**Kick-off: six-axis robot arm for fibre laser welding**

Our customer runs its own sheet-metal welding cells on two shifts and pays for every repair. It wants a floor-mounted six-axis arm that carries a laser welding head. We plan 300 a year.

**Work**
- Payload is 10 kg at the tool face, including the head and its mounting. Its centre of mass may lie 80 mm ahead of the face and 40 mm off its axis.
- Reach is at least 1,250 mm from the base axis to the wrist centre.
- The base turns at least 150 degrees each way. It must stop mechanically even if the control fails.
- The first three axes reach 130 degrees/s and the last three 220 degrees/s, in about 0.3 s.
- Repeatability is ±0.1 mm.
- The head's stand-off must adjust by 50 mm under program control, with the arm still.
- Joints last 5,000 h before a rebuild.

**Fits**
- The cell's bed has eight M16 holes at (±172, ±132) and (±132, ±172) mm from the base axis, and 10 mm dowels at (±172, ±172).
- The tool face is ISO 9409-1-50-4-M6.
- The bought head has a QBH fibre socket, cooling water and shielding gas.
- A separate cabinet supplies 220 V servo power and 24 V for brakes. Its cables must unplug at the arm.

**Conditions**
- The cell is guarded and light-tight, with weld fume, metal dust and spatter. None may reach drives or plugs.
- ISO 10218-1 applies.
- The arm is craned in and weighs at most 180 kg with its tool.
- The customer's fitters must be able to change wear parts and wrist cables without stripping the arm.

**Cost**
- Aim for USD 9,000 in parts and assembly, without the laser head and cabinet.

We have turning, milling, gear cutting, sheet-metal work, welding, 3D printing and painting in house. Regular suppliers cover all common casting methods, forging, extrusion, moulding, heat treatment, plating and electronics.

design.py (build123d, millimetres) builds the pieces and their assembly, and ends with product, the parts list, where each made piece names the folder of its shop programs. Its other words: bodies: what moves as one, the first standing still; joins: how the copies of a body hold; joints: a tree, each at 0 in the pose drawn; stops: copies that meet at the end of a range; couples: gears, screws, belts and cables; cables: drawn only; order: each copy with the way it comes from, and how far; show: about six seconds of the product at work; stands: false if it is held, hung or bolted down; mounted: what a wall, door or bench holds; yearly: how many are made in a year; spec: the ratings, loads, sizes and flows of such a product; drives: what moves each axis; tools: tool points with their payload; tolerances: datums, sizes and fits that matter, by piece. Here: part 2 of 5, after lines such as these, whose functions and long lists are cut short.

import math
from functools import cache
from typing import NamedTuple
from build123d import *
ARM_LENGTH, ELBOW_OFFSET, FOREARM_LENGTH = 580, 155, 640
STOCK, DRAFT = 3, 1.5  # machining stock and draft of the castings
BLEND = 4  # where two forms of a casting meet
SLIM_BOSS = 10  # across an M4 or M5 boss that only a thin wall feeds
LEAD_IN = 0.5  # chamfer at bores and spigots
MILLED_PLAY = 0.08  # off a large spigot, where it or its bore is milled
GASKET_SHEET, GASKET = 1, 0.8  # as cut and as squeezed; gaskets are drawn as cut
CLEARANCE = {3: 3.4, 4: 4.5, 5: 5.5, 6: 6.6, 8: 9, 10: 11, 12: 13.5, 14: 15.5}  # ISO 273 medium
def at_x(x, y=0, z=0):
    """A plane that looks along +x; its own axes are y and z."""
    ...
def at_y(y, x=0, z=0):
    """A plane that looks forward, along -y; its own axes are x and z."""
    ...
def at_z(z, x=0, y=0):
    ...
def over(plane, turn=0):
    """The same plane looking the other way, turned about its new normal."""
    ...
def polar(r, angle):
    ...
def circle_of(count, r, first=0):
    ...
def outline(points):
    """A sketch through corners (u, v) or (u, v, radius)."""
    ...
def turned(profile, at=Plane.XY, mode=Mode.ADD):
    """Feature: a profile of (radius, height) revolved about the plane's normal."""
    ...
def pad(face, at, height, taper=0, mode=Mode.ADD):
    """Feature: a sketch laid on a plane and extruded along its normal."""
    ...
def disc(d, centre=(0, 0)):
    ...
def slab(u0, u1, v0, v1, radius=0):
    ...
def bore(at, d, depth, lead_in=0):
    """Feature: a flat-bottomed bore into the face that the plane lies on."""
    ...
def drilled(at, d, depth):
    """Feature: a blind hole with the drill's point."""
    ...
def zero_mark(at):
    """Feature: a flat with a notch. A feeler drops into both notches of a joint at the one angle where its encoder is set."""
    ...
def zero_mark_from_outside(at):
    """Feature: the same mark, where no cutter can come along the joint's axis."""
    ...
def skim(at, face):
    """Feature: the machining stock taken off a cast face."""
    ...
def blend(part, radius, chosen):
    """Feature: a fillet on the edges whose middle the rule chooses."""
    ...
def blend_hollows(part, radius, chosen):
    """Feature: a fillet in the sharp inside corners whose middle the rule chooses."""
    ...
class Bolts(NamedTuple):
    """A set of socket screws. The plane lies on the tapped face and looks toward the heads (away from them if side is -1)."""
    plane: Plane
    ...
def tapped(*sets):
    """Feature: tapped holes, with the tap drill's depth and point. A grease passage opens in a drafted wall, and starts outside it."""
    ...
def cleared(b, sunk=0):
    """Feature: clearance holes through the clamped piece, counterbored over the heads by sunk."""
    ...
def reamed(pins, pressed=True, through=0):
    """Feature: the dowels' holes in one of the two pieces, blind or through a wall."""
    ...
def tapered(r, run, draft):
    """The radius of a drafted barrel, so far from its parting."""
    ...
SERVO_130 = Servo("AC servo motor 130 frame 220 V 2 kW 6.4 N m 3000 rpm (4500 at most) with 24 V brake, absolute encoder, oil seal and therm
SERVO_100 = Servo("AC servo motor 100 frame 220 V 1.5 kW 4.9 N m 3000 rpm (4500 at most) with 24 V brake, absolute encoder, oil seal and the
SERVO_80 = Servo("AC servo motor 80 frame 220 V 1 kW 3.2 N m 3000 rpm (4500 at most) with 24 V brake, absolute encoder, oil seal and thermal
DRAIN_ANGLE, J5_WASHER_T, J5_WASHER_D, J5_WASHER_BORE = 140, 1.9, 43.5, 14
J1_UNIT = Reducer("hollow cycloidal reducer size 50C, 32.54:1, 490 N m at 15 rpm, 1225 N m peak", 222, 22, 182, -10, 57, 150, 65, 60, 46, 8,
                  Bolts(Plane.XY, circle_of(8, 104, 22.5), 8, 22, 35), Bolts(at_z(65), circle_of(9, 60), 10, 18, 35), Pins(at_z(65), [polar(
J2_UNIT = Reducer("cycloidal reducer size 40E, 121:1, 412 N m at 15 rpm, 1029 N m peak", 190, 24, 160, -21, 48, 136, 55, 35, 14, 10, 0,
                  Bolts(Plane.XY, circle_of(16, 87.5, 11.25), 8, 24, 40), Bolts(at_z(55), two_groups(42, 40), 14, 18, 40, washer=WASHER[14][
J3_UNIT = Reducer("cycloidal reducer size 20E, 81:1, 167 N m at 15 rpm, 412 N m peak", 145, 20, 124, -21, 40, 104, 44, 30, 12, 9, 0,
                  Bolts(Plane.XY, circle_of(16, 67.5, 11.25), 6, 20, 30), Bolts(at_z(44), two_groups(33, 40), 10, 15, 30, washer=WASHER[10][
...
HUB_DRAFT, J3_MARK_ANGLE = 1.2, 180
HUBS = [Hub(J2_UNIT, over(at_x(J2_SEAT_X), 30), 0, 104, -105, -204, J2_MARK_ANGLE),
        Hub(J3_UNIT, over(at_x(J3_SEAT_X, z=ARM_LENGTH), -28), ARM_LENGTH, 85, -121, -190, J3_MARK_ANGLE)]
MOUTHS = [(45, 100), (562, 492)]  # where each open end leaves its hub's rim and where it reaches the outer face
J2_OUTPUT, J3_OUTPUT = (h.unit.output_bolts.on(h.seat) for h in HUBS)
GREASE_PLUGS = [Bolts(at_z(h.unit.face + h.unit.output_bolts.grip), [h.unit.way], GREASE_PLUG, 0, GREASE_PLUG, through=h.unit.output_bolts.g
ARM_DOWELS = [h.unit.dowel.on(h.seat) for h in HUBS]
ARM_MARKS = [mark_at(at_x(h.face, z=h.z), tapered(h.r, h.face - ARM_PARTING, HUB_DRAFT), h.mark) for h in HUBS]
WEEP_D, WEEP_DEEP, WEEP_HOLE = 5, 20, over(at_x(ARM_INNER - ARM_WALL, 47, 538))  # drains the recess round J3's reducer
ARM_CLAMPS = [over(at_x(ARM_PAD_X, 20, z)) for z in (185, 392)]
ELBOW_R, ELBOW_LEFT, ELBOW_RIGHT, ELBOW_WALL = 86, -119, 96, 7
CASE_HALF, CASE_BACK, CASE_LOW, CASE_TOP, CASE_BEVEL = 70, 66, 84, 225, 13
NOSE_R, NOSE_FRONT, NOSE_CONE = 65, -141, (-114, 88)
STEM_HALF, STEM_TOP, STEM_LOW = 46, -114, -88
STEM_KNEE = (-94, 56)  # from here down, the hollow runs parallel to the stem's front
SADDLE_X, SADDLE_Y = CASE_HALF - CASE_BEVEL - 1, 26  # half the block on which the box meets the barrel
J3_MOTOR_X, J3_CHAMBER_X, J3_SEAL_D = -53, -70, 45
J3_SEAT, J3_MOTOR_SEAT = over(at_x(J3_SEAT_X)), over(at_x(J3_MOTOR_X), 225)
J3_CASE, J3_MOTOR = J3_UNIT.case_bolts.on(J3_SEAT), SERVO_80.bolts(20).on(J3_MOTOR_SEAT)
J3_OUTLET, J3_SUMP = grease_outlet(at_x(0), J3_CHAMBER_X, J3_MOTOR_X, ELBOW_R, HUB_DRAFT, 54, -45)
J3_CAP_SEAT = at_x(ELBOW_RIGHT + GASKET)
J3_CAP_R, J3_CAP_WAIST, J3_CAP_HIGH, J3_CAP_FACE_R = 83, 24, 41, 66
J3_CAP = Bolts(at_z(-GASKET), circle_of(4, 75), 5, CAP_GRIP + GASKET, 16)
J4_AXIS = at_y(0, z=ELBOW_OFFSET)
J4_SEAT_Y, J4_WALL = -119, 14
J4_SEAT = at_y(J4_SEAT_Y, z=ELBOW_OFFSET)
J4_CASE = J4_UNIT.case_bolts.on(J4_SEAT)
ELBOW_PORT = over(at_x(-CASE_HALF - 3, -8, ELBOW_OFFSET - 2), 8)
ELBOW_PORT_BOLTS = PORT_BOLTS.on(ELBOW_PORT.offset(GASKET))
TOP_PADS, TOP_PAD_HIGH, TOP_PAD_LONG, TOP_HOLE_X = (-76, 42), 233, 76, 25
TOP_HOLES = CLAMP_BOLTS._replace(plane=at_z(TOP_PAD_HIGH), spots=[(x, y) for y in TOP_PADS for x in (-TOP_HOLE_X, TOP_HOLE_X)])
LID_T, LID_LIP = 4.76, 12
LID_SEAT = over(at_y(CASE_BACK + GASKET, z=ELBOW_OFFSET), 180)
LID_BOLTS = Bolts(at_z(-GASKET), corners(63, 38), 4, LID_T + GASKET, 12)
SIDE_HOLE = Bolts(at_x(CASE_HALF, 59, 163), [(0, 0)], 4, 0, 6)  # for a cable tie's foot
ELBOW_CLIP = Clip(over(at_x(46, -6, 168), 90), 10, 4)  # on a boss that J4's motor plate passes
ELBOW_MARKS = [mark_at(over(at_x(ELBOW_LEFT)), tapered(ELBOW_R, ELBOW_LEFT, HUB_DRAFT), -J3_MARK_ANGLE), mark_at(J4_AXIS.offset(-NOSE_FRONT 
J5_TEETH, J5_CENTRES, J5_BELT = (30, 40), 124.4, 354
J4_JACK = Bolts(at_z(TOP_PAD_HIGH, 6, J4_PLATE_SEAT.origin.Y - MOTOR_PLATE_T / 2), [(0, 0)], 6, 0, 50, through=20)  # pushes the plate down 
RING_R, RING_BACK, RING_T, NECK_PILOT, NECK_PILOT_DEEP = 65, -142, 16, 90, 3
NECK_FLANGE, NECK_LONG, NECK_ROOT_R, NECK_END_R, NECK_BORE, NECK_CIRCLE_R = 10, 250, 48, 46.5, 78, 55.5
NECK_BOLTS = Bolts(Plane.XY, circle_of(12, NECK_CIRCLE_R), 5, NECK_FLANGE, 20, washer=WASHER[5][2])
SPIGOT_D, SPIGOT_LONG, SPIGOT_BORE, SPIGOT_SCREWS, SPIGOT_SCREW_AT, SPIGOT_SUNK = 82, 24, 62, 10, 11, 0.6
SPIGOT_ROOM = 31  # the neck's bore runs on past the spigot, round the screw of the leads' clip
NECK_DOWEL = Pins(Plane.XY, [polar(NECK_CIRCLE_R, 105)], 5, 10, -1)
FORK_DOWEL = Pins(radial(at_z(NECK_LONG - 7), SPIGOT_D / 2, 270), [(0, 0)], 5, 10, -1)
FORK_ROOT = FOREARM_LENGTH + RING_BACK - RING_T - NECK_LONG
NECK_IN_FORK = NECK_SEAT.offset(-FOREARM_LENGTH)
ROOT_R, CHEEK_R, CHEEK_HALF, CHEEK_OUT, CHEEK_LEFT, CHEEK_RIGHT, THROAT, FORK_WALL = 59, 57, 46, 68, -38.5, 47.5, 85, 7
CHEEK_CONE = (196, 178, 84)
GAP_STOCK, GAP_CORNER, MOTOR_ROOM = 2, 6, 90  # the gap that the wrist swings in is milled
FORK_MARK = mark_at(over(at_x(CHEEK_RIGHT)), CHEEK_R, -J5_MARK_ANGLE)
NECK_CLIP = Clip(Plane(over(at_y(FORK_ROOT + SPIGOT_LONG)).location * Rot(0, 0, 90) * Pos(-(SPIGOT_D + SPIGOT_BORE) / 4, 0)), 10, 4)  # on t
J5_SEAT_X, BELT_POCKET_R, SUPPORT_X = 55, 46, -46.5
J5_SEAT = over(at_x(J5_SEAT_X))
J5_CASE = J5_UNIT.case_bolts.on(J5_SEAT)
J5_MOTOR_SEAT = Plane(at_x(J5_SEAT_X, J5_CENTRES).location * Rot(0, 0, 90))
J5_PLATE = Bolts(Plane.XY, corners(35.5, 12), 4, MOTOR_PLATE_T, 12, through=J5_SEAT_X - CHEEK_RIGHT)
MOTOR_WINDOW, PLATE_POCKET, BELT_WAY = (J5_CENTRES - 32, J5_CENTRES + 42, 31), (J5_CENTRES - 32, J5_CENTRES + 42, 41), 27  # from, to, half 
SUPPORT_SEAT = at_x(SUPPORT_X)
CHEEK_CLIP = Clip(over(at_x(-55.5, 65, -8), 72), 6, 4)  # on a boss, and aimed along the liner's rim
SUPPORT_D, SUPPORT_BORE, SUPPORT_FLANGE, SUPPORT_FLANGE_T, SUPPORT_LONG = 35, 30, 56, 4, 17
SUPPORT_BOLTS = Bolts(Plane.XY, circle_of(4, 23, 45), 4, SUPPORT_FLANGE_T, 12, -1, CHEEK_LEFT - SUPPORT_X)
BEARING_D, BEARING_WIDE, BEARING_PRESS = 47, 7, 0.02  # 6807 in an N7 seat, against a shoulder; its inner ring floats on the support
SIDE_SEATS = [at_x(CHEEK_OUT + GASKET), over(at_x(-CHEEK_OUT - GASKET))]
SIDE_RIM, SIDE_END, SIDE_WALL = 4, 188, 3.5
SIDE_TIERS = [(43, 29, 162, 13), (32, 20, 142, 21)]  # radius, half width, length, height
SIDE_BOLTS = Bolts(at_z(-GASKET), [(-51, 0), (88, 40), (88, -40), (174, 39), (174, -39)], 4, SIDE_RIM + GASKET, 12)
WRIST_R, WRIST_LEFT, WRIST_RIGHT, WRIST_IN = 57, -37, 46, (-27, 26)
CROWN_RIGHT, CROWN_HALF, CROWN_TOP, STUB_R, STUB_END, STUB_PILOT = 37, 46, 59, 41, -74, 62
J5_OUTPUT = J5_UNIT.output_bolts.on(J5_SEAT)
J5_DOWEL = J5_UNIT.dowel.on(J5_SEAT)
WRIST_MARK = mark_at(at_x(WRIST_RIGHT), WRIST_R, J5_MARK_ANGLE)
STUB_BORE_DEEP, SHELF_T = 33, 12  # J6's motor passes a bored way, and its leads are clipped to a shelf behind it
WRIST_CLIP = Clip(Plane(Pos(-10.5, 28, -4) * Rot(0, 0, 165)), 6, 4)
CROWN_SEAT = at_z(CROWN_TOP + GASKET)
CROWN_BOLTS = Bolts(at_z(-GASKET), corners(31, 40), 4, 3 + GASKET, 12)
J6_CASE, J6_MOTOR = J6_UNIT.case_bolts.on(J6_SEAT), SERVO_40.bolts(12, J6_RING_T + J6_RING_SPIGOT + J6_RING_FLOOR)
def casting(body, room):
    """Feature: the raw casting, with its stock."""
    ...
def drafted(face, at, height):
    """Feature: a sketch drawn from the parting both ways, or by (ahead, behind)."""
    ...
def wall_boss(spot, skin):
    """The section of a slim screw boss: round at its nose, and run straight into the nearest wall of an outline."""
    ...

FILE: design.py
@cache
def base_body():
    with BuildPart() as p:
        pad(slab(-FOOT / 2, FOOT / 2, -FOOT / 2, FOOT / 2, FOOT_CORNER), at_z(-STOCK), FOOT_THICK + STOCK, 3)
        fillet(p.edges().group_by(Axis.Z)[-1], 3)
        turned([(0, 1), (DRUM_FOOT_R + 12, 1), (DRUM_FOOT_R + 12, FOOT_THICK), (DRUM_FOOT_R, FOOT_THICK, 11), (DRUM_TOP_R, DRUM_HIGH - RIM_BEVEL), (DRUM_TOP_R - RIM_BEVEL, DRUM_HIGH), (0, DRUM_HIGH)])
        add(stop_lug())
        add(base_box())
        split(bisect_by=at_y(BOX_BACK + STOCK), keep=Keep.TOP)
        blend_hollows(p, BLEND, lambda m: m.Y > 100 and m.Z > FOOT_PAD + 20 and m.Z < BOX_HIGH + 1)
        add(foot_pads())
    return p.part


def base_box():
    with BuildPart() as p:
        pad(slab(-BOX_WIDE / 2 - 4, BOX_WIDE / 2 + 4, 100, BOX_BACK + 30), at_z(-STOCK), BOX_HIGH + STOCK, DRAFT)
        fillet(p.edges().group_by(Axis.Z)[-1], 10)
    return p.part


def foot_pads():
    edge, inner = FOOT / 2 - 5, ANCHOR_NEAR - 28
    with BuildPart() as p:
        pad(outline([(edge, inner, 16), (edge, edge, FOOT_CORNER - 5), (inner, edge, 16), (inner, ANCHOR_FAR - 6, 10), (ANCHOR_FAR - 6, inner, 10)]), at_z(FOOT_THICK - 2), FOOT_PAD + 2 - FOOT_THICK, 12)
    return [Rot(0, 0, 90 * k) * p.part for k in range(4)]


def stop_lug():
    """A block on a corbel at the drum's front, with stock on its inner face."""
    half, root, raw = LUG_WIDE / 2, LUG_WIDE / 2 + LUG_ROOT + 1, LUG_IN - STOCK
    right = [(root + 0.5, LUG_FOOT), (root, DRUM_HIGH - RIM_BEVEL - 1), (half, DRUM_HIGH, LUG_ROOT), (half - 0.4, LUG_HIGH + 0.5, 5)]
    with BuildPart() as p:
        turned([(raw, LUG_FOOT), (DRUM_TOP_R - 1, LUG_FOOT), (LUG_OUT, LUG_KNEE, 12), (LUG_OUT - 1, LUG_HIGH, 4), (raw + 1, LUG_HIGH), (raw, DRUM_HIGH)])
        pad(outline(right + [(-u, *rest) for u, *rest in right[::-1]]), at_y(-100), 100, mode=Mode.INTERSECT)
    return p.part


def drain_rib(half):
    return Rot(0, 0, DRAIN_ANGLE) * slab(J1_UNIT.output_d / 2, DRUM_FOOT_R, -half, half)


@cache
def base_pocket():
    """The well round J1's reducer."""
    inner, boss = DRUM_TOP_R - BASE_WALL - 1, J1_FACE + PILOT_DEEP + STOCK
    with BuildPart() as p:
        turned([(0, boss), (DECK_BOSS_D / 2 - 3, boss), (DECK_BOSS_D / 2, DECK_HIGH, 4), (inner - 2, DECK_HIGH, 6), (inner, DRUM_HIGH + 1), (0, DRUM_HIGH + 1)])
        pad(drain_rib(DRAIN_PLUG + 1), at_z(DECK_HIGH - 1), J1_FACE + 2 - DECK_HIGH, 25, Mode.SUBTRACT)
    return p.part


def box_room():
    """The hollow of the box. Its front follows the drum, so that the wall between them stays even, and carries the earth screw's boss."""
    front, toe = 120, SKIRT_LOW + SKIRT_EDGE
    with BuildSketch(at_z(toe)) as plan:
        add(slab(-HOLLOW_HALF, HOLLOW_HALF, front, HOLLOW_BACK))
        Circle(SKIRT_R, mode=Mode.SUBTRACT)
        fillet(plan.vertices().group_by(Axis.Y)[0], BLEND)
    with BuildPart() as p:
        extrude(plan.sketch, amount=BOX_HIGH - BASE_WALL - toe)
        fillet(p.edges().group_by(Axis.Z)[-1], BLEND - 1)
        pad(slab(-HOLLOW_HALF, HOLLOW_HALF, front, HOLLOW_BACK), at_z(-STOCK), toe + STOCK)
        turned([(0, SKIRT_LOW), (SKIRT_R, SKIRT_LOW, SKIRT_EDGE), (SKIRT_R, DECK_LOW), (0, DECK_LOW)], mode=Mode.SUBTRACT)
        pad(disc(SLIM_BOSS), BASE_EARTH.plane, -BOSS_HIGH, mode=Mode.SUBTRACT)
    return p.part


@cache
def base_room():
    """The ribbed hollow under the deck, the box and its window."""
    web, boss = J1_WEB_LOW - STOCK, slab(-BOSS_D / 2, BOSS_D, -BOSS_D / 2, BOSS_D / 2, 6)
    with BuildPart() as p:
        turned([(0, -STOCK), (HOLLOW_R, -STOCK), (DRUM_TOP_R - BASE_WALL + 1, DECK_LOW, 8), (DECK_BOSS_D / 2 - 4, DECK_LOW, 4), (DECK_BOSS_D / 2 - 8, web), (0, web)])
        for k in range(6):
            rib = outline([(DECK_BOSS_D / 2 - 6, DECK_LOW + 1), (DECK_BOSS_D / 2 - 6, web), (DRUM_FOOT_R, DECK_LOW - 55), (DRUM_FOOT_R, DECK_LOW + 1)])
            pad(rib, Plane(Rot(0, 0, 60 * k) * at_y(RIB / 2).location), RIB, mode=Mode.SUBTRACT)
        add(box_room())
        pad(drain_rib(DRAIN_PLUG - 2), at_z(J1_WEB_LOW - 1), DECK_LOW + 1 - J1_WEB_LOW, mode=Mode.SUBTRACT)
        pad(Rot(0, 0, 180) * boss, BASE_CLIP.plane, -BOSS_HIGH, mode=Mode.SUBTRACT)
        for place in BOTTOM_BOSSES:
            pad(place * boss, BOTTOM_BOLTS.plane, BOSS_HIGH, mode=Mode.SUBTRACT)
        pad(slab(-WINDOW_WIDE / 2, WINDOW_WIDE / 2, -WINDOW_HIGH / 2, WINDOW_HIGH / 2, 8), at_y(BOX_BACK + STOCK, z=WINDOW_MID), 2 * BASE_WALL)
    return p.part


def make_base():
    with BuildPart() as p:
        casting(base_body(), [base_pocket(), base_room()])
        skim(over(Plane.XY), disc(3 * FOOT))
        skim(PLATE_SEAT.offset(-GASKET), disc(FOOT))
        skim(at_z(J1_FACE + PILOT_DEEP), disc(DECK_BOSS_D + 8))
        bore(at_z(J1_FACE + PILOT_DEEP), J1_UNIT.output_d, PILOT_DEEP, LEAD_IN)
        bore(at_z(J1_FACE), SLEEVE_COLLAR + 1, SLEEVE_COLLAR_T)
        bore(at_z(J1_FACE), SLEEVE_D, J1_OUTPUT.grip + STOCK)
        skim(over(at_z(J1_WEB_LOW)), disc(J1_UNIT.output_d))
        turned([(0, DRUM_HIGH), (LUG_IN, DRUM_HIGH, LUG_FILLET), (LUG_IN, LUG_HIGH + 1), (0, LUG_HIGH + 1)], mode=Mode.SUBTRACT)
        zero_mark(BASE_MARK)
        cleared(J1_OUTPUT)
        reamed(J1_DOWEL)
        reamed(FOOT_PINS, False, FOOT_PAD)
        drilled(DRAIN_SUMP, GREASE_WAY, J1_FACE - DRAIN_Z)
        with Locations(*[(x, y, FOOT_PAD) for x, y in ANCHORS]):
            Hole(ANCHOR_D / 2, FOOT_PAD)
        tapped(PLATE_BOLTS.on(PLATE_SEAT), BASE_EARTH, J1_OUTLET, BASE_CLIP.bolt.on(BASE_CLIP.plane), BOTTOM_BOLTS)
    return p.part


def bottom_plate_face():
    with BuildSketch() as s:
        Circle(HOLLOW_R - BOTTOM_GAP)
        add(slab(BOTTOM_GAP - HOLLOW_HALF, HOLLOW_HALF - BOTTOM_GAP, 0, HOLLOW_BACK - BOTTOM_GAP))
        fillet(s.vertices().filter_by(lambda v: v.Y > 1), 3)
        holes_through(BOTTOM_BOLTS)
    return s.face()


def make_bottom_plate():
    return flat(bottom_plate_face(), BOTTOM_T)


def teardrop(r, less=SPOUT_LESS):
    """The section of the shoulder barrel and its cap: a circle drawn out toward the neck, where the motor's leads pass."""
    tip, spread = Vector(*polar(SPOUT_OUT, SPOUT_ANGLE)), math.degrees(math.acos(less / SPOUT_OUT))
    big = [Vector(*polar(r, SPOUT_ANGLE + a)) for a in (spread, 180, -spread)]
    small = [tip + Vector(*polar(r - less, SPOUT_ANGLE + a)) for a in (-spread, 0, spread)]
    return Face(Wire([Edge.make_three_point_arc(*big), Edge.make_line(big[2], small[0]), Edge.make_three_point_arc(*small), Edge.make_line(small[2], big[0])]))


def well_plan(inset=0):
    """The plan of the well that J1's motor stands in."""
    near, far = WELL_NEAR * math.sqrt(2), WELL_FAR * math.sqrt(2)
    with BuildSketch() as s:
        add(outline([(WELL_LEFT, WELL_FRONT + 5), (0, WELL_FRONT), (WELL_RIGHT, WELL_FRONT + 3), (WELL_RIGHT, WELL_RIGHT + near), (200, 200 + near), (0, far), (WELL_LEFT, WELL_LEFT + far)]))
        Circle(WELL_R, mode=Mode.INTERSECT)
        for corner, radius in (((WELL_LEFT, WELL_FRONT), 30), ((WELL_RIGHT, WELL_FRONT), 20), ((WELL_RIGHT, WELL_RIGHT), 30), (polar(WELL_R, 42), 24), (polar(WELL_R, 102), 80), ((WELL_LEFT, WELL_LEFT + far), 50)):
            fillet(s.vertices().sort_by_distance((*corner, 0))[0], radius)
    return Face(s.face().outer_wire().offset_2d(-inset)) if inset else s.face()


@cache
def turret_body():
    with BuildPart() as neck:
        drafted(slab(-2 * NECK_R, NECK_BACK, FLOOR - 8, NECK_TOP), at_x(0), NECK_HALF)
        turned([(0, FLOOR - 4), (DISC_R - 7, FLOOR - 4), (DISC_R - 7, DISC_RIM - 1), (NECK_R, DISC_RIM + 4, 16), (NECK_R, NECK_TOP + 5), (0, NECK_TOP + 5)], mode=Mode.INTERSECT)
    with BuildPart() as p:
        turned([(0, TURRET_LOW - STOCK), (DISC_R, TURRET_LOW - STOCK), (DISC_R, DISC_RIM, 5), (POCKET_IN, DISC_TOP), (0, DISC_TOP + 6)])
        add(neck.part)
        drafted(teardrop(BARREL_R), J2_AXIS, (BARREL_RIGHT + STOCK, NECK_HALF - 10))
        turned([(0, 10 - NECK_HALF), *[(tapered(BARREL_R, x, DRAFT), x) for x in (10 - NECK_HALF, BARREL_LEFT - STOCK)], (0, BARREL_LEFT - STOCK)], J2_AXIS)
        pad(well_plan(), at_z(FLOOR - 6), WELL_TOP + STOCK - FLOOR + 6)
        pad(disc(PORT_D + 4), TURRET_PORT.offset(-12), 12 + STOCK, 6)
        pad(slab(-15, 15, -28, 28, 8), TIE_PAD.offset(-4), 4, 46)
        blend_hollows(p, BLEND, lambda m: m.Z > DISC_TOP + 25 and m.Y < WELL_FRONT - 2 and m.X > 11 - NECK_HALF)
        blend_hollows(p, BLEND, lambda m: m.Z > DISC_TOP + 25 and WELL_FRONT - 2 < m.Y < NECK_BACK + 3)
        blend_hollows(p, BLEND - 1, lambda m: m.Z > DISC_TOP + 10 and m.X < WELL_LEFT + 13)
        blend_hollows(p, BLEND / 2, lambda m: m.Z < DISC_TOP + 6 and m.X > 60 and 30 - NECK_R < m.Y < 60)
        drafted(slab(WELL_R - 30, STOP_PAD + STOCK, STOP_Z - STOP_HEAD[1] - 1, STOP_Z + STOP_HEAD[1] + 1, 3), at_x(0), STOP_HEAD[0])
    return p.part


def motor_pad(less=0):
    half = (J1_PAD - less) / 2
    return slab(-half, half, -half, half, J1_PAD / 4)


@cache
def turret_room():
    """The motor well, the hollow neck and the barrel."""
    with BuildPart() as neck:
        pad(slab(-NECK_R, NECK_BACK - BARREL_WALL, FLOOR, NECK_TOP - BARREL_WALL, 6), at_x(BARREL_WALL - NECK_HALF), 2 * (NECK_HALF - BARREL_WALL))
        pad(disc(2 * (NECK_R - BARREL_WALL)), Plane.XY, WELL_TOP, mode=Mode.INTERSECT)
        pad(slab(NECK_BACK - 20, WELL_FRONT + 20, FLOOR, NECK_TOP - 30), at_x(-80), 135)
        pad(disc(2 * BARREL_R - 4), J2_AXIS.offset(BARREL_LEFT), 2 * BARREL_RIGHT, mode=Mode.SUBTRACT)
    with BuildPart() as p:
        pad(well_plan(TURRET_WALL), at_z(FLOOR), WELL_TOP + STOCK - FLOOR)
        add(neck.part)
        pad(teardrop(BARREL_R - BARREL_WALL - 2), J2_AXIS.offset(J2_MOTOR_X + STOCK), BARREL_RIGHT - J2_MOTOR_X)
        for spot in J2_CAP.spots:
            pad(wall_boss(spot, teardrop(BARREL_R)), J2_AXIS.offset(BARREL_RIGHT - 25), 25 + STOCK, mode=Mode.SUBTRACT)
        for spot in J1_COVER.spots:
            pad(wall_boss(spot, well_plan()), at_z(WELL_TOP - 25), 25 + STOCK, mode=Mode.SUBTRACT)
        pad(motor_pad(1), J1_MOTOR_SEAT.offset(-STOCK), J1_MOTOR_FACE + STOCK - FLOOR, mode=Mode.SUBTRACT)
        for spot in EYEBOLTS.spots:
            pad(disc(EYE_BOSS_D, spot), at_z(WELL_TOP - EYE_BOSS_HIGH), EYE_BOSS_HIGH + STOCK, mode=Mode.SUBTRACT)
        turned([(0, FLOOR), (GEAR_BEARING[1] / 2 + 2 * TURRET_WALL, FLOOR), (GEAR_BEARING[1] / 2, J1_MOTOR_FACE - 0.5), (SEAL_BOSS_D / 2, J1_MOTOR_FACE - 0.5), (SEAL_BOSS_D / 2, SEAL_BOSS_TOP, 2), (0, SEAL_BOSS_TOP)], mode=Mode.SUBTRACT)
        pad(slab(ANGLE_X[0] - 2, ANGLE_X[1] + 2, ANGLE_FACE - ANGLE_LEG - 2, ANGLE_FACE + 2, 3), ANGLE_BOLTS.plane, FLOOR - SEAL_BOSS_TOP, mode=Mode.SUBTRACT)
        pad(disc(PORT_D), TURRET_PORT.offset(-16), 16, mode=Mode.SUBTRACT)
        pad(disc(PORT_PILOT - 2 * STOCK), TURRET_PORT.offset(-20), 20 + STOCK)
        add(reducer_room(J2_UNIT, J2_SEAT, J2_SEAT_X - BARREL_LEFT, J2_CHAMBER_X - J2_SEAT_X))
    return p.part


def reducer_room(unit, seat, mouth, chamber):
    """The cored seat of a cycloidal reducer, with stock on all but its floor."""
    wide, narrow = unit.flange_d / 2 - STOCK, unit.body_d / 2 - STOCK
    with BuildPart() as p:
        turned([(0, mouth + STOCK), (wide, mouth + STOCK), (wide, STOCK), (narrow, STOCK), (narrow, -chamber, 3), (0, -chamber)], seat)
    return p.part

@cache
def turret_under():
    """The gear chamber and the ring pocket under the disc."""
    low = TURRET_LOW - STOCK
    with BuildPart() as p:
        turned([(0, low), (J1_UNIT.body_d / 2 - STOCK, low), (J1_UNIT.body_d / 2 - STOCK, CHAMBER_TOP - STOCK, 3), (0, CHAMBER_TOP - STOCK)])
        turned([(POCKET_IN, low), (POCKET_OUT, low), (POCKET_OUT, POCKET_TOP, 5), (POCKET_IN + 2, POCKET_TOP, 5)])
        for x, y, _ in [mouth.position for mouth in J1_MOTOR.mouths()]:
            if math.hypot(x, y) > POCKET_IN:
                pad(disc(20, (x, y)), at_z(POCKET_TOP - 8), 8, mode=Mode.SUBTRACT)
        pad(slab(-10, 10, -10, POCKET_TOP - INLET_Z + 5, 4), J1_INLET.plane, POCKET_IN - DISC_R - 4, mode=Mode.SUBTRACT)
        pad(slab(-FEED_RIB / 2, FEED_RIB / 2, FEED_RIB_LOW, FLOOR, BLEND), at_x(-DISC_R), DISC_R - POCKET_IN + 8, mode=Mode.SUBTRACT)
    return p.part


def drive_seats(unit, seat, mouth, chamber, servo, motor_seat, seal_d):
    """Features: the seats of a coaxial drive, for reducer, motor and lip seal."""
    bore(seat.offset(mouth), unit.flange_d + 1, mouth, LEAD_IN)
    bore(seat, unit.body_d, chamber, LEAD_IN)
    skim(over(motor_seat), disc(servo.corner + 1))
    bore(over(motor_seat), servo.pilot, servo.pilot_high + 0.5, LEAD_IN)
    bore(over(motor_seat), seal_d, servo.pilot_high + 0.5 + SEAL_WIDE)
    bore(over(motor_seat), unit.input_d + 5, 25)


TURRET_HOLES = [J1_CASE, J1_MOTOR, J1_COVER, J1_INLET, J2_CASE, J2_MOTOR, J2_OUTLET, J2_CAP.on(J2_CAP_SEAT), TURRET_PORT_BOLTS, ANGLE_BOLTS, EYEBOLTS, TURRET_EARTH, TIE_HOLES]


def make_turret():
    with BuildPart() as p:
        casting(turret_body(), [turret_room(), turret_under()])
        skim(J1_SEAT, disc(3 * DISC_R))
        bore(J1_SEAT, J1_UNIT.body_d, CHAMBER_TOP - TURRET_LOW, LEAD_IN)
        bore(over(at_z(CHAMBER_TOP)), GEAR_BEARING[1], J1_SEAL_LOW - CHAMBER_TOP, LEAD_IN)
        bore(over(at_z(J1_SEAL_LOW)), J1_SEAL_D, SEAL_WIDE, LEAD_IN)
        bore(over(at_z(CHAMBER_TOP)), SLEEVE_D + 2, SEAL_BOSS_TOP - CHAMBER_TOP)
        skim(at_z(WELL_TOP), well_plan(-1))
        skim(over(J1_MOTOR_SEAT), motor_pad())
        bore(over(J1_MOTOR_SEAT), SERVO_100.pilot + 2 * MOTOR_GROOVE[1], MOTOR_GROOVE[0])
        bore(over(J1_MOTOR_SEAT.offset(MOTOR_GROOVE[0])), SERVO_100.pilot, SERVO_100.pilot_high + 0.5 - MOTOR_GROOVE[0], LEAD_IN)
        bore(over(J1_MOTOR_SEAT), PINION_WAY, J1_MOTOR_FACE - GEAR_LOW + 3)
        skim(over(J2_AXIS.offset(BARREL_LEFT)), disc(2 * BARREL_R))
        skim(J2_AXIS.offset(BARREL_RIGHT), teardrop(BARREL_R))
        drive_seats(J2_UNIT, J2_SEAT, J2_SEAT_X - BARREL_LEFT, J2_CHAMBER_X - J2_SEAT_X, SERVO_130, J2_MOTOR_SEAT, J2_SEAL_D)
        skim(TURRET_PORT, disc(PORT_D + 6))
        bore(TURRET_PORT, PORT_PILOT, 17, LEAD_IN)
        skim(STOP_SEAT, disc(3 * STOP_HEAD[0]))
        drilled(J2_SUMP, GREASE_WAY, (J2_MOTOR_X - J2_CHAMBER_X) / 2)
        for mark in TURRET_MARKS:
            zero_mark(mark)
        tapped(*TURRET_HOLES, STOP_BOLTS.on(STOP_SEAT))
    return p.part


def make_clip_angle():
    back, toe, low = ANGLE_FACE - ANGLE_T, ANGLE_FACE - ANGLE_LEG, SEAL_BOSS_TOP
    with BuildPart() as p:
        pad(outline([(ANGLE_FACE, low), (ANGLE_FACE, low + ANGLE_LEG), (back, low + ANGLE_LEG), (back, low + ANGLE_T), (toe, low + ANGLE_T), (toe, low)]), at_x(ANGLE_X[0]), ANGLE_X[1] - ANGLE_X[0])
        cleared(ANGLE_BOLTS)
        tapped(TURRET_CLIP.bolt.on(TURRET_CLIP.plane))
    return p.part


def stop_face():
    (wide, high), stem = STOP_HEAD, STOP_STEM / 2
    right = [(stem, -STOP_LONG, 2), (stem, -STOP_TAPER), (STOP_ROOT / 2, -high, 6), (wide, -high, 5), (wide, high, 5)]
    return outline(right + [(-u, *rest) for u, *rest in right[::-1]])


def make_j1_stop():
    with BuildPart() as p:
        pad(stop_face(), Plane.XY, STOP_T)
        cleared(STOP_BOLTS)
        tapped(*BUFFER_STUDS)
    return p.part


def arm_side(x, inset, wall=0):
    """The upper arm's outline at x: two hubs, a hollow front and a bowed back, blended."""
    front, back = [(y + inset, z) for y, z in ARM_FRONT], [(y - inset, z) for y, z in ARM_BACK[::-1]]
    with BuildSketch() as s:
        with BuildLine():
            ThreePointArc(*front)
            Line(front[-1], back[0])
            ThreePointArc(*back)
            Line(back[-1], front[0])
        make_face()
        for h in HUBS:
            add(Pos(0, h.z) * Rot(0, 0, 90 if h.z == 0 else -90) * disc(2 * (hub_radius(h, x) - wall)))
        fillet(s.vertices(), ARM_BLEND + wall)
    face = s.face()
    return at_x(x) * (face if face.normal_at().Z > 0 else -face)


def hub_radius(h, x):
    return tapered(h.r, x - ARM_PARTING, HUB_DRAFT)


def arm_tube(levels, wall=0):
    """The upper arm from its inner to its outer face, or the room inside it."""
    with BuildPart() as p:
        for run in levels:
            loft([arm_side(x, inset, wall) for x, inset in run], ruled=len(run) == 2)
    return p.part


def arm_mouths():
    """What the two open ends are cut back by, seen from the front."""
    (low_rim, low_end), (top_rim, top_end) = MOUTHS
    out = ARM_OUTER - 20
    return [outline([(HUBS[0].rim, -150), (HUBS[0].rim, low_rim, 40), (out, low_end + 24), (out, -150)]),
            outline([(HUBS[1].rim, ARM_LENGTH + 150), (HUBS[1].rim, top_rim - 22, 70), (out, top_end - 16), (out, ARM_LENGTH + 150)])]


def mouth_spots():
    """Where each open end is rounded into the outer face."""
    return [(22, end + math.copysign(20, h.z - end)) for h, (_, end) in zip(HUBS, MOUTHS)]


@cache
def upper_arm_body():
    with BuildPart() as collars:
        for h in HUBS:
            r = hub_radius(h, ARM_INNER)
            turned([(r - 5, ARM_INNER), (r + 12, ARM_INNER), (r - 0.5, ARM_INNER + 0.5, 11), (r - 1, ARM_INNER + 13), (r - 5, ARM_INNER + 13)], at_x(0, z=h.z))
        extrude(arm_side(ARM_INNER, ARM_LEVELS[0][0][1] + 2, 2), amount=14, mode=Mode.INTERSECT)
    with BuildPart() as p:
        add(arm_tube(ARM_LEVELS))
        for h in HUBS:
            turned([(0, h.face + STOCK), *[(hub_radius(h, x), x) for x in (h.face + STOCK, ARM_INNER)], (0, ARM_INNER)], at_x(0, z=h.z))
        add(collars.part)
        for mouth in arm_mouths():
            pad(mouth, at_y(150), 300, mode=Mode.SUBTRACT)
        for seat in ARM_CLAMPS:
            pad(slab(-CLAMP_WIDE / 2 - 7, CLAMP_WIDE / 2 + 7, -CLAMP_THICK / 2 - 6, CLAMP_THICK / 2 + 6, 10), seat.offset(-44), 44 + STOCK, 5)
    return p.part


def cross_wall():
    """It is drafted both ways from its window's middle, where the core's box parts."""
    middle, wide = (ARM_INNER + ARM_OUTER) / 2, 2 * HUBS[0].r
    top = [(x, CROSS_WALL_T / 2 + abs(x - middle) * math.tan(math.radians(CROSS_WALL_DRAFT))) for x in (ARM_INNER, middle, ARM_OUTER)]
    with BuildPart() as p:
        pad(outline(top + [(x, -z) for x, z in top[::-1]]), at_y(wide, z=CROSS_WALL_Z), 2 * wide)
        bore(at_z(CROSS_WALL_Z + CROSS_WALL_T, middle, ARM_HOLES[0][0]), CROSS_WINDOW, 2 * CROSS_WALL_T)
    return p.part


@cache
def upper_arm_room():
    with BuildPart() as p:
        add(arm_tube(ARM_ROOM_LEVELS, ARM_WALL))
        add(cross_wall(), mode=Mode.SUBTRACT)
        fillet(p.edges(Select.NEW), CROSS_WALL_ROOT)
        for h, spot in zip(HUBS, mouth_spots()):
            web = h.unit.face + h.unit.output_bolts.grip + STOCK
            turned([(0, 0), (h.unit.output_d / 2 + 6, 0), (h.unit.output_d / 2 + 6, web - 8), (h.unit.output_d / 2 + 2, web), (0, web)], h.seat, Mode.SUBTRACT)
            pad(disc(70, spot), at_x(ARM_OUTER - 1), 2 * ARM_WALL)
        for spot in ARM_HOLES:
            pad(disc(ARM_HOLE_D, spot), at_x(ARM_INNER - 2 * ARM_WALL), 2 * ARM_WALL)
        for seat in ARM_CLAMPS:
            pad(disc(18), seat.offset(-20), 20, -5, Mode.SUBTRACT)
    return p.part


def hub_steps(h):
    """The bores of a hub, from its face: (diameter, height of the floor over the reducer's seat)."""
    return [(h.unit.flange_d + 2, h.unit.flange_t + h.unit.case_bolts.size + 2), (h.unit.body_d + 4, h.unit.front + 1), (h.unit.output_d, h.unit.face)]


def make_upper_arm():
    with BuildPart() as p:
        casting(upper_arm_body(), upper_arm_room())
        for h in HUBS:
            face = at_x(h.face, z=h.z)
            skim(face, disc(2 * h.r))
            top = h.seat.origin.X - h.face
            for d, floor in hub_steps(h):
                bore(over(h.seat.offset(top)), d, floor - top, LEAD_IN if d == h.unit.output_d else 0)
                top = floor
            skim(h.seat.offset(h.unit.face + h.unit.output_bolts.grip), disc(h.unit.output_d + 10))
        cleared(J2_OUTPUT)
        cleared(J3_OUTPUT)
        for dowel, mark in zip(ARM_DOWELS, ARM_MARKS):
            reamed(dowel)
            zero_mark(mark)
        drilled(WEEP_HOLE.offset(2 * STOCK), WEEP_D, WEEP_DEEP)
        for seat in ARM_CLAMPS:
            skim(seat, slab(-CLAMP_WIDE, CLAMP_WIDE, -CLAMP_THICK, CLAMP_THICK))
        tapped(*GREASE_PLUGS, *[CLAMP_BOLTS.on(seat) for seat in ARM_CLAMPS])
    return p.part


def case_section(inset=0):
    """The elbow's box, seen from the front: roofed a little, for draft."""
    edge = CASE_HALF - CASE_BEVEL
    right = [(edge, CASE_LOW + 1.5), (CASE_HALF, CASE_LOW + CASE_BEVEL + 1), (CASE_HALF, CASE_TOP - CASE_BEVEL), (edge, CASE_TOP - 1.5)]
    right = [(x, z, 4 + inset) for x, z in right]
    face = outline([(0, CASE_LOW), *right, (0, CASE_TOP), *[(-x, *rest) for x, *rest in right[::-1]]])
    return Face(face.outer_wire().offset_2d(-inset, kind=Kind.INTERSECTION)) if inset else face


@cache
def elbow_body():
    with BuildPart() as case:
        pad(case_section(), at_y(CASE_BACK + STOCK), CASE_BACK - NOSE_FRONT + 2 * STOCK)
        turned([(0, -100), (120, -100), (120, -NOSE_CONE[0] - 40), (NOSE_CONE[1], -NOSE_CONE[0]), (NOSE_R, -NOSE_FRONT), (NOSE_R, STOCK - NOSE_FRONT), (0, STOCK - NOSE_FRONT)], J4_AXIS, Mode.INTERSECT)
    with BuildPart() as stem:
        drafted(outline([(STEM_LOW + 3, -8), (CASE_BACK - 2, -8), (CASE_BACK - 2, CASE_LOW + 10), (STEM_TOP - 2, CASE_LOW + 10)]), at_x(0), STEM_HALF - 0.5)
        chamfer([e for e in stem.edges() if abs((e @ 0.5).X) > STEM_HALF - 1 and (e @ 0.5).Y < STEM_LOW], 9)
    with BuildPart() as p:
        turned([(0, ELBOW_LEFT - STOCK), *[(tapered(ELBOW_R, x, HUB_DRAFT), x) for x in (ELBOW_LEFT - STOCK, 0, ELBOW_RIGHT + STOCK)], (0, ELBOW_RIGHT + STOCK)], at_x(0))
        add(stem.part)
        blend_hollows(p, BLEND + 1, lambda m: m.Y < 0)
        drafted(slab(-SADDLE_Y, SADDLE_Y, ELBOW_R - 12, CASE_LOW + 8), at_x(0), SADDLE_X)
        add(case.part)
        pad(disc(PORT_D + 2), ELBOW_PORT.offset(-6), 6 + STOCK, 5)
        for y in TOP_PADS:
            drafted(slab(y - 11, y + 11, CASE_TOP - 6, TOP_PAD_HIGH + STOCK), at_x(0), TOP_PAD_LONG / 2)
    return p.part


@cache
def elbow_room():
    """Barrel, stem and box are one hollow."""
    wall_y = J4_SEAT_Y + J4_WALL
    with BuildPart() as p:
        pad(case_section(ELBOW_WALL), at_y(CASE_BACK - LID_LIP), CASE_BACK - LID_LIP - wall_y)
        pad(case_section(LID_LIP), at_y(CASE_BACK + STOCK), LID_LIP + 2 * STOCK)
        pad(outline([STEM_KNEE, (STEM_LOW + 12, 0), (CASE_BACK - 10, 10), (CASE_BACK - 10, CASE_LOW + 20), (wall_y + 1, CASE_LOW + 20), (wall_y + 1, CASE_LOW - 10, 10)]), at_x(ELBOW_WALL + 1 - STEM_HALF), 2 * (STEM_HALF - ELBOW_WALL - 1))
        pad(slab(ELBOW_WALL - SADDLE_X, SADDLE_X - ELBOW_WALL, ELBOW_WALL - SADDLE_Y, SADDLE_Y - ELBOW_WALL, BLEND), Plane.XY, CASE_LOW + 20)
        pad(disc(2 * (ELBOW_R - ELBOW_WALL - 2)), at_x(J3_MOTOR_X + STOCK), ELBOW_RIGHT - J3_MOTOR_X)
        for spot in J3_CAP.spots:
            pad(disc(15, spot), at_x(ELBOW_RIGHT - 22), 22 + STOCK, mode=Mode.SUBTRACT)
        for y in TOP_PADS:
            pad(slab(-TOP_PAD_LONG / 2, TOP_PAD_LONG / 2, y - 8, y + 8, 4), at_z(CASE_TOP - 12), 12, mode=Mode.SUBTRACT)
        pad(disc(SLIM_BOSS), ELBOW_CLIP.plane, ELBOW_CLIP.plane.origin.X - CASE_HALF, mode=Mode.SUBTRACT)
        pad(disc(PORT_D), ELBOW_PORT.offset(-14), 14, mode=Mode.SUBTRACT)
        pad(disc(PORT_PILOT - 2 * STOCK), ELBOW_PORT.offset(-20), 20 + STOCK)
        turned([(0, -J4_WALL - 1), (J4_UNIT.body_d / 2 - STOCK, -J4_WALL - 1), (J4_UNIT.body_d / 2 - STOCK, STOCK), (J4_UNIT.flange_d / 2 - STOCK, STOCK), (J4_UNIT.flange_d / 2 - STOCK, J4_SEAT_Y - NOSE_FRONT + STOCK), (0, J4_SEAT_Y - NOSE_FRONT + STOCK)], J4_SEAT)
        add(reducer_room(J3_UNIT, J3_SEAT, J3_SEAT_X - ELBOW_LEFT, J3_CHAMBER_X - J3_SEAT_X))
    return p.part


def make_elbow_housing():
    with BuildPart() as p:
        casting(elbow_body(), elbow_room())
        skim(over(at_x(ELBOW_LEFT)), disc(2 * ELBOW_R))
        skim(at_x(ELBOW_RIGHT), disc(2 * ELBOW_R))
        drive_seats(J3_UNIT, J3_SEAT, J3_SEAT_X - ELBOW_LEFT, J3_CHAMBER_X - J3_SEAT_X, SERVO_80, J3_MOTOR_SEAT, J3_SEAL_D)
        nose = J4_AXIS.offset(-NOSE_FRONT)
        skim(nose, disc(2 * NOSE_R + 10))
        bore(nose, J4_UNIT.flange_d + 1, J4_SEAT_Y - NOSE_FRONT, LEAD_IN)
        bore(J4_SEAT, J4_UNIT.body_d, J4_WALL + 1, LEAD_IN)
        skim(LID_SEAT.offset(-GASKET), slab(-CASE_HALF - 5, CASE_HALF + 5, CASE_LOW - ELBOW_OFFSET - 5, CASE_TOP - ELBOW_OFFSET + 5))
        skim(ELBOW_PORT, disc(PORT_D + 6))
        bore(ELBOW_PORT, PORT_PILOT, 15, LEAD_IN)
        for y in TOP_PADS:
            skim(at_z(TOP_PAD_HIGH, y=y), slab(-TOP_PAD_LONG, TOP_PAD_LONG, -14, 14))
        drilled(J3_SUMP, GREASE_WAY, (J3_MOTOR_X - J3_CHAMBER_X) / 2)
        for mark in ELBOW_MARKS:
            zero_mark(mark)
        tapped(J3_CASE, J3_MOTOR, J3_OUTLET, J3_CAP.on(J3_CAP_SEAT), J4_CASE, LID_BOLTS.on(LID_SEAT), ELBOW_PORT_BOLTS, TOP_HOLES, J4_JACK, SIDE_HOLE, ELBOW_CLIP.bolt.on(ELBOW_CLIP.plane))
    return p.part


def spigot_screws():
    """The heads of the radial screws that pin the fork's spigot in the neck, in the neck's frame."""
    return [Rot(0, 0, 360 * k / SPIGOT_SCREWS) * at_x(NECK_END_R - SPIGOT_SUNK, z=NECK_LONG - SPIGOT_SCREW_AT).location for k in range(SPIGOT_SCREWS)]


def neck_profile():
    return [(RING_R, 0), (RING_R, NECK_FLANGE), (NECK_ROOT_R, NECK_FLANGE, 2.4), (NECK_END_R, NECK_LONG - SPIGOT_LONG), (NECK_END_R, NECK_LONG)]


def neck_slot(long=60):
    """The way of the fork's dowel, from its place out past the neck's end."""
    with BuildSketch() as s:
        with Locations((0, long / 2)):
            SlotCenterToCenter(long + 2, FORK_DOWEL.size + SLIP, 90)
    return s.face()


def make_forearm_neck():
    pilot, seat, high = (NECK_PILOT - MILLED_PLAY) / 2, SPIGOT_D / 2, NECK_PILOT_DEEP - 0.5
    with BuildPart() as p:
        turned([(NECK_BORE / 2, -high), (pilot - LEAD_IN, -high), (pilot, LEAD_IN - high), (pilot, 0), *neck_profile(),
                (seat + LEAD_IN, NECK_LONG), (seat, NECK_LONG - LEAD_IN), (seat, NECK_LONG - SPIGOT_ROOM), (NECK_BORE / 2, NECK_LONG - SPIGOT_ROOM)])
        cleared(NECK_BOLTS)
        reamed(NECK_DOWEL, False)
        pad(neck_slot(), FORK_DOWEL.plane.offset(-1), NECK_END_R - seat + 2, mode=Mode.SUBTRACT)
        for place in spigot_screws():
            turned([(0, 2), (7.6, 2), (CLEARANCE[5] / 2, -2.85), (CLEARANCE[5] / 2, -8), (0, -8)], Plane(place), Mode.SUBTRACT)  # ISO 10642 M5
    return p.part


def keyhole(r, half, long, round_end=0, waist=30):
    """A circle with a bar toward +u: the cheeks, their covers and the covers' tiers."""
    with BuildSketch() as s:
        Circle(r)
        add(slab(0, long, -half, half))
        fillet([v for v in s.vertices() if abs(abs(v.Y) - half) < 0.01 and v.X < r], waist)
        if round_end:
            fillet(s.vertices().group_by(Axis.X)[-1], round_end)
    return s.face()


@cache
def fork_body():
    root, (small, large, wide), out = over(at_y(0)), CHEEK_CONE, CHEEK_OUT + STOCK
    with BuildPart() as p:
        pad(keyhole(CHEEK_R, CHEEK_HALF, small + 10), at_x(-out), 2 * out)
        turned([(0, -100), (150, -100), (150, large - 30), (wide, large), (ROOT_R - 4, small + 3), (0, small + 3)], root, Mode.INTERSECT)
        turned([(0, THROAT - 1), (CHEEK_HALF - 6, THROAT - 1), (ROOT_R, small - 12, 150), (ROOT_R, FORK_ROOT - 2, 8), (NECK_END_R + 2, FORK_ROOT - 1), (NECK_END_R + 2, FORK_ROOT + STOCK),
                (SPIGOT_D / 2 + STOCK, FORK_ROOT + STOCK), (SPIGOT_D / 2 + STOCK, FORK_ROOT + SPIGOT_LONG + STOCK), (0, FORK_ROOT + SPIGOT_LONG + STOCK)], root)
    return p.part


def belt_pocket():
    """The pocket of J5's belt in the right cheek."""
    with BuildSketch() as s:
        add(keyhole(BELT_POCKET_R, BELT_WAY, J5_CENTRES, waist=10))
        add(slab(*PLATE_POCKET[:2], -PLATE_POCKET[2], PLATE_POCKET[2], 9.5))
    return s.face()


def motor_window():
    near, far, half = MOTOR_WINDOW
    return slab(near, far, -half, half, 8.2)


def fork_gap(stock=0):
    """The plan of the gap between the cheeks."""
    left, right, throat = CHEEK_LEFT + stock, CHEEK_RIGHT - stock, THROAT - stock
    return outline([(left, -CHEEK_R - 20), (right, -CHEEK_R - 20), (right, throat, GAP_CORNER), (left, throat, GAP_CORNER)])


@cache
def fork_room():
    """The gap for the wrist, the motor's room and the left cheek's cable way."""
    half, out = CHEEK_HALF - FORK_WALL, CHEEK_OUT + STOCK
    with BuildPart() as p:
        pad(fork_gap(GAP_STOCK), at_z(-CHEEK_R - 10), 2 * CHEEK_R + 20)
        pad(slab(MOTOR_ROOM, CHEEK_CONE[1] - 10, -half + 4, half - 4, 5), at_x(-out), out + CHEEK_RIGHT)
        pad(keyhole(CHEEK_R - 12, half - 6, MOTOR_ROOM + 14, waist=10), at_x(-out), out + SUPPORT_X - STOCK)
        pad(disc(14), CHEEK_CLIP.plane, CHEEK_CLIP.plane.origin.X - SUPPORT_X, mode=Mode.SUBTRACT)
        end = FORK_ROOT + SPIGOT_LONG + STOCK
        turned([(0, MOTOR_ROOM + 24), (half - 5, MOTOR_ROOM + 24), (ROOT_R - FORK_WALL - 6, CHEEK_CONE[1] - 14), (ROOT_R - FORK_WALL, CHEEK_CONE[0], 30), (ROOT_R - FORK_WALL, FORK_ROOT - 10, 6), (SPIGOT_BORE / 2, FORK_ROOT - 8), (SPIGOT_BORE / 2, end), (0, end)], over(at_y(0)))
    return p.part

def spigot_threads():
    return [Bolts(Plane(NECK_IN_FORK.location * place).offset(SPIGOT_D / 2 - NECK_END_R + SPIGOT_SUNK), [(0, 0)], 5, 0, 10, through=(SPIGOT_D - SPIGOT_BORE) / 2) for place in spigot_screws()]


def make_fork():
    r, end = (SPIGOT_D - MILLED_PLAY) / 2, FORK_ROOT + SPIGOT_LONG
    with BuildPart() as p:
        casting(fork_body(), fork_room())
        turned([(r, FORK_ROOT), (ROOT_R, FORK_ROOT), (ROOT_R, end + 5), (0, end + 5), (0, end), (r - LEAD_IN, end), (r, end - LEAD_IN)], over(at_y(0)), Mode.SUBTRACT)
        for seat in SIDE_SEATS:
            skim(seat.offset(-GASKET), slab(-CHEEK_R - 5, FORK_ROOT, -ROOT_R, ROOT_R))
        pad(fork_gap(), at_z(-CHEEK_R - 1), 2 * CHEEK_R + 2, mode=Mode.SUBTRACT)
        zero_mark_from_outside(FORK_MARK)
        pad(belt_pocket(), at_x(J5_SEAT_X), CHEEK_OUT - J5_SEAT_X, mode=Mode.SUBTRACT)
        pad(motor_window(), at_x(CHEEK_RIGHT - 1), CHEEK_OUT - CHEEK_RIGHT + 1, mode=Mode.SUBTRACT)
        bore(over(J5_SEAT), J5_UNIT.body_d, J5_SEAT_X - CHEEK_RIGHT, LEAD_IN)
        skim(over(SUPPORT_SEAT), disc(SUPPORT_FLANGE + 4))
        bore(over(SUPPORT_SEAT), SUPPORT_D, CHEEK_LEFT - SUPPORT_X, LEAD_IN)
        reamed(FORK_DOWEL.on(NECK_IN_FORK))
        tapped(J5_CASE, J5_PLATE.on(J5_MOTOR_SEAT), SUPPORT_BOLTS.on(SUPPORT_SEAT), *[SIDE_BOLTS.on(seat) for seat in SIDE_SEATS], *spigot_threads(), *[clip.bolt.on(clip.plane) for clip in (NECK_CLIP, CHEEK_CLIP)])
    return p.part


@cache
def wrist_body():
    left, top = -STUB_R - 0.5, CROWN_TOP + STOCK
    with BuildPart() as p:
        pad(disc(2 * WRIST_R), at_x(left), WRIST_RIGHT + STOCK - left)
        pad(outline([(left, -CROWN_HALF), (CROWN_RIGHT, -CROWN_HALF, 5), (CROWN_RIGHT + 1.2, 0), (CROWN_RIGHT, CROWN_HALF, 5), (left, CROWN_HALF)]), at_z(20), top - 20)
        pad(disc(2 * STUB_R), at_z(STUB_END - STOCK), 55)
        blend_hollows(p, BLEND + 1, lambda m: m.Z < 0)
        blend_hollows(p, BLEND, lambda m: m.Z > 0)
    return p.part


@cache
def wrist_room():
    """The room for J6's motor and its leads."""
    left, right = WRIST_IN
    with BuildPart() as p:
        pad(disc(2 * WRIST_R - 12), at_x(left), right - STOCK - left)
        pad(slab(left + 3, right - STOCK, 7 - CROWN_HALF, CROWN_HALF - 7, 8), at_z(20), CROWN_TOP + STOCK - 20)
        pad(disc(STUB_PILOT - 2 * STOCK), at_z(STUB_END - STOCK), 36)
        pad(disc(BEARING_D - 10), at_x(-STUB_R - 1), 22)
        pad(slab(-6, 25, -WRIST_R / 2, 5, 4), WRIST_CLIP.plane, -SHELF_T, mode=Mode.SUBTRACT)
    return p.part


def make_wrist_housing():
    face = J5_SEAT_X - J5_UNIT.face
    with BuildPart() as p:
        casting(wrist_body(), wrist_room())
        skim(at_x(WRIST_RIGHT), disc(2 * WRIST_R + 4))
        zero_mark(WRIST_MARK)
        pad(slab(-WRIST_R - 5, WRIST_R + 5, -WRIST_R - 3, CROWN_TOP + 10), at_x(WRIST_LEFT - 6), 6, mode=Mode.SUBTRACT)
        skim(at_z(CROWN_TOP), slab(-CROWN_HALF, CROWN_HALF, -WRIST_R, WRIST_R))
        skim(over(at_z(STUB_END)), disc(2 * STUB_R + 4))
        bore(at_x(WRIST_RIGHT), J5_UNIT.output_d, WRIST_RIGHT - face, LEAD_IN)
        bore(over(at_x(WRIST_LEFT)), BEARING_D - BEARING_PRESS, BEARING_WIDE, LEAD_IN)
        bore(over(at_x(WRIST_LEFT)), BEARING_D - 3, face - J5_OUTPUT.grip - WRIST_LEFT)
        bore(over(at_z(STUB_END)), STUB_PILOT, STUB_BORE_DEEP, LEAD_IN)
        cleared(J5_OUTPUT)
        reamed(J5_DOWEL, through=J5_OUTPUT.grip)
        tapped(J6_CASE, CROWN_BOLTS.on(CROWN_SEAT), WRIST_CLIP.bolt.on(WRIST_CLIP.plane))
    return p.part


def j5_washer_face():
    """One steel washer under all of J5's output screws, which stand too close for their own."""
    with BuildSketch() as s:
        Circle(J5_WASHER_D / 2)
        Circle(J5_WASHER_BORE / 2, mode=Mode.SUBTRACT)
        holes_through(J5_OUTPUT)
    return s.face()


def make_j5_washer():
    return flat(j5_washer_face(), J5_WASHER_T)


def recessed(bolts, width, height, wall=0):
    """The open scallops round a cap's screws, or the metal behind them."""
    out = []
    for u, v in bolts.spots:
        place = Plane(Pos(u, v, -1 if wall else CAP_GRIP + CAP_SEAT) * Rot(0, 0, math.degrees(math.atan2(v, u))))
        half = width / 2 + wall
        with BuildPart() as p:
            pad(outline([(-half + 3, -half, half - 0.5), (30, -half), (30, half), (-half + 3, half, half - 0.5)]), place, height, -DRAFT)
        out.append(p.part)
    return out


@cache
def j2_cap_body():
    with BuildPart() as p:
        pad(teardrop(J2_CAP_R), at_z(-STOCK), J2_CAP_WAIST + STOCK, DRAFT)
        waist = p.faces().sort_by(Axis.Z)[-1]
        extrude(waist, amount=J2_CAP_HIGH - J2_CAP_WAIST, taper=math.degrees(math.atan2(J2_CAP_R - 1.5 - J2_CAP_FACE_R, J2_CAP_HIGH - J2_CAP_WAIST)))
        blend(p, 8, lambda m: abs(m.Z - J2_CAP_WAIST) < 0.01)
        blend(p, 3, lambda m: abs(m.Z - J2_CAP_HIGH) < 0.01)
        add(recessed(J2_CAP, 20, J2_CAP_HIGH), mode=Mode.SUBTRACT)
    return p.part


@cache
def j2_cap_room():
    with BuildPart() as p:
        pad(teardrop(J2_CAP_R - CAP_WALL), at_z(-STOCK), J2_CAP_WAIST + STOCK - 2, DRAFT)
        extrude(p.faces().sort_by(Axis.Z)[-1], amount=J2_CAP_HIGH - J2_CAP_WAIST - CAP_WALL + 2, taper=42)
        add([Pos(0, 0, -STOCK) * boss for boss in recessed(J2_CAP, 20, J2_CAP_HIGH, CAP_WALL)], mode=Mode.SUBTRACT)
    return p.part


def make_j2_cap():
    with BuildPart() as p:
        casting(j2_cap_body(), j2_cap_room())
        skim(over(Plane.XY), disc(4 * J2_CAP_R))
        cleared(J2_CAP, CAP_SEAT + 0.5)
    return p.part


def j3_cap_profile(wall=0):
    return [(0, -STOCK), (J3_CAP_R - wall, -STOCK), (J3_CAP_R - wall - 1, J3_CAP_WAIST - wall / 2, 8 - wall), (J3_CAP_FACE_R - wall / 2, J3_CAP_HIGH - wall, 3), (0, J3_CAP_HIGH - wall)]


@cache
def j3_cap_body():
    with BuildPart() as p:
        turned(j3_cap_profile())
        add(recessed(J3_CAP, 20, J3_CAP_HIGH), mode=Mode.SUBTRACT)
    return p.part


@cache
def j3_cap_room():
    with BuildPart() as p:
        turned(j3_cap_profile(CAP_WALL))
        add([Pos(0, 0, -STOCK) * boss for boss in recessed(J3_CAP, 20, J3_CAP_HIGH + 5, CAP_WALL)], mode=Mode.SUBTRACT)
    return p.part


def make_j3_cap():
    with BuildPart() as p:
        casting(j3_cap_body(), j3_cap_room())
        skim(over(Plane.XY), disc(4 * J3_CAP_R))
        cleared(J3_CAP, CAP_SEAT + 0.5)
    return p.part


@cache
def j1_cover_body():
    with BuildPart() as p:
        pad(well_plan(), at_z(-STOCK), STOCK + 4, 3)
        loft([p.faces().sort_by(Axis.Z)[-1], at_z(J1_COVER_HIGH) * well_plan(8)], ruled=True)
    return p.part


@cache
def j1_cover_room():
    with BuildPart() as p:
        loft([at_z(-STOCK) * well_plan(TURRET_WALL - 1), at_z(J1_COVER_HIGH - COVER_WALL) * well_plan(11)], ruled=True)
        for spot in J1_COVER.spots:
            pad(disc(18, spot), at_z(-STOCK), J1_COVER_HIGH + STOCK, -3, Mode.SUBTRACT)
    return p.part


def make_j1_cover():
    with BuildPart() as p:
        casting(j1_cover_body(), j1_cover_room())
        skim(over(Plane.XY), disc(3 * WELL_R))
        cleared(J1_COVER.seen_from(J1_COVER_SEAT), J1_COVER_HIGH)
    return p.part


def side_outline():
    with BuildSketch() as s:
        add(keyhole(CHEEK_R - 0.5, CHEEK_HALF - 0.5, SIDE_END + 5))
        add(disc(260, (SIDE_END - 130, 0)), mode=Mode.INTERSECT)
        fillet([v for v in s.vertices() if v.X > SIDE_END - 20 and abs(v.Y) > 1], 5)
    return s.face()


@cache
def side_cover_body():
    with BuildPart() as p:
        pad(side_outline(), at_z(-STOCK), SIDE_RIM + STOCK, 3)
        low = SIDE_RIM
        for r, half, long, high in SIDE_TIERS:
            pad(keyhole(r, half, long, 7, 12), at_z(low), high - low, 12)
            low = high
        for _, _, _, high in SIDE_TIERS:
            fillet(max((f for f in p.faces().filter_by(Plane.XY) if abs(f.center().Z - high) < 0.01), key=lambda f: f.area).outer_wire().edges(), 3)
        for z in (SIDE_RIM, SIDE_TIERS[0][3]):
            fillet(max((f for f in p.faces().filter_by(Plane.XY) if abs(f.center().Z - z) < 0.01), key=lambda f: f.area).inner_wires()[0].edges(), 2)
    return p.part


@cache
def side_cover_room():
    with BuildPart() as p:
        low = -STOCK
        for r, half, long, high in SIDE_TIERS:
            pad(keyhole(r - SIDE_WALL, half - SIDE_WALL, long - SIDE_WALL, 5, 14), at_z(low), high - SIDE_WALL - low, 9)
            low = high - SIDE_WALL
    return p.part


def make_side_cover():
    with BuildPart() as p:
        casting(side_cover_body(), side_cover_room())
        skim(over(Plane.XY), disc(3 * SIDE_END))
        cleared(SIDE_BOLTS)
    return p.part


def holes_through(bolts, d=0):
    """Sketch feature: the clearance holes of a set of screws."""
    with Locations(*bolts.spots):
        Circle((d or CLEARANCE[bolts.size]) / 2, mode=Mode.SUBTRACT)


def ring(inner, outer, low, high, at=Plane.XY, mode=Mode.ADD):
    """Feature: a plain ring between two diameters."""
    turned([(inner / 2, low), (outer / 2, low), (outer / 2, high), (inner / 2, high)], at, mode)


def hexagon(flats):
    return outline(circle_of(6, flats / math.sqrt(3)))


def keyway(shaft, key, low, high):
    """Feature: a hub's keyway, toward +x (DIN 6885)."""
    pad(slab(0, shaft / 2 + KEYWAY_DEEP * key, -key / 2, key / 2), at_z(low), high - low, mode=Mode.SUBTRACT)


def shaft_key(shaft, key, low, high):
    """Feature: a parallel key in its shaft, toward +x."""
    half = (key - SLIP) / 2
    pad(slab(-half, half, low, high, half - 0.1), at_x(shaft / 2 - key / 2), key / 2 + KEY_PROUD * key)


def set_screw_hole(b):
    """Feature: a radial tapped hole that ends in the bore."""
    add(b.cut([(0, 1), (b.size / 2, 1), (b.size / 2, -b.through - 2), (0, -b.through - 2)]), mode=Mode.SUBTRACT)


def gear_outline(teeth):
    """Involute teeth, 20 degrees; the first points along +x."""
    pitch_r, pressure = MODULE * teeth / 2, math.radians(20)
    base_r, root_r, tip_r = pitch_r * math.cos(pressure), pitch_r - 1.25 * MODULE, pitch_r + MODULE

    def half_angle(r):
        a = math.acos(min(1, base_r / r))
        return math.degrees((math.pi * MODULE / 2 - BACKLASH) / (2 * pitch_r) + math.tan(pressure) - pressure - math.tan(a) + a)

    edges = []
    for k in range(teeth):
        mid, step = 360 * k / teeth, 360 / teeth
        up, down = ([polar(r, mid + side * half_angle(r)) for r in (root_r, pitch_r, tip_r)] for side in (-1, 1))
        edges += [Edge.make_three_point_arc(*up), Edge.make_three_point_arc(up[2], polar(tip_r, mid), down[2]), Edge.make_three_point_arc(*down[::-1]),
                  Edge.make_three_point_arc(down[0], polar(root_r, mid + step / 2), polar(root_r, mid + step - half_angle(root_r)))]
    return Face(Wire(edges))
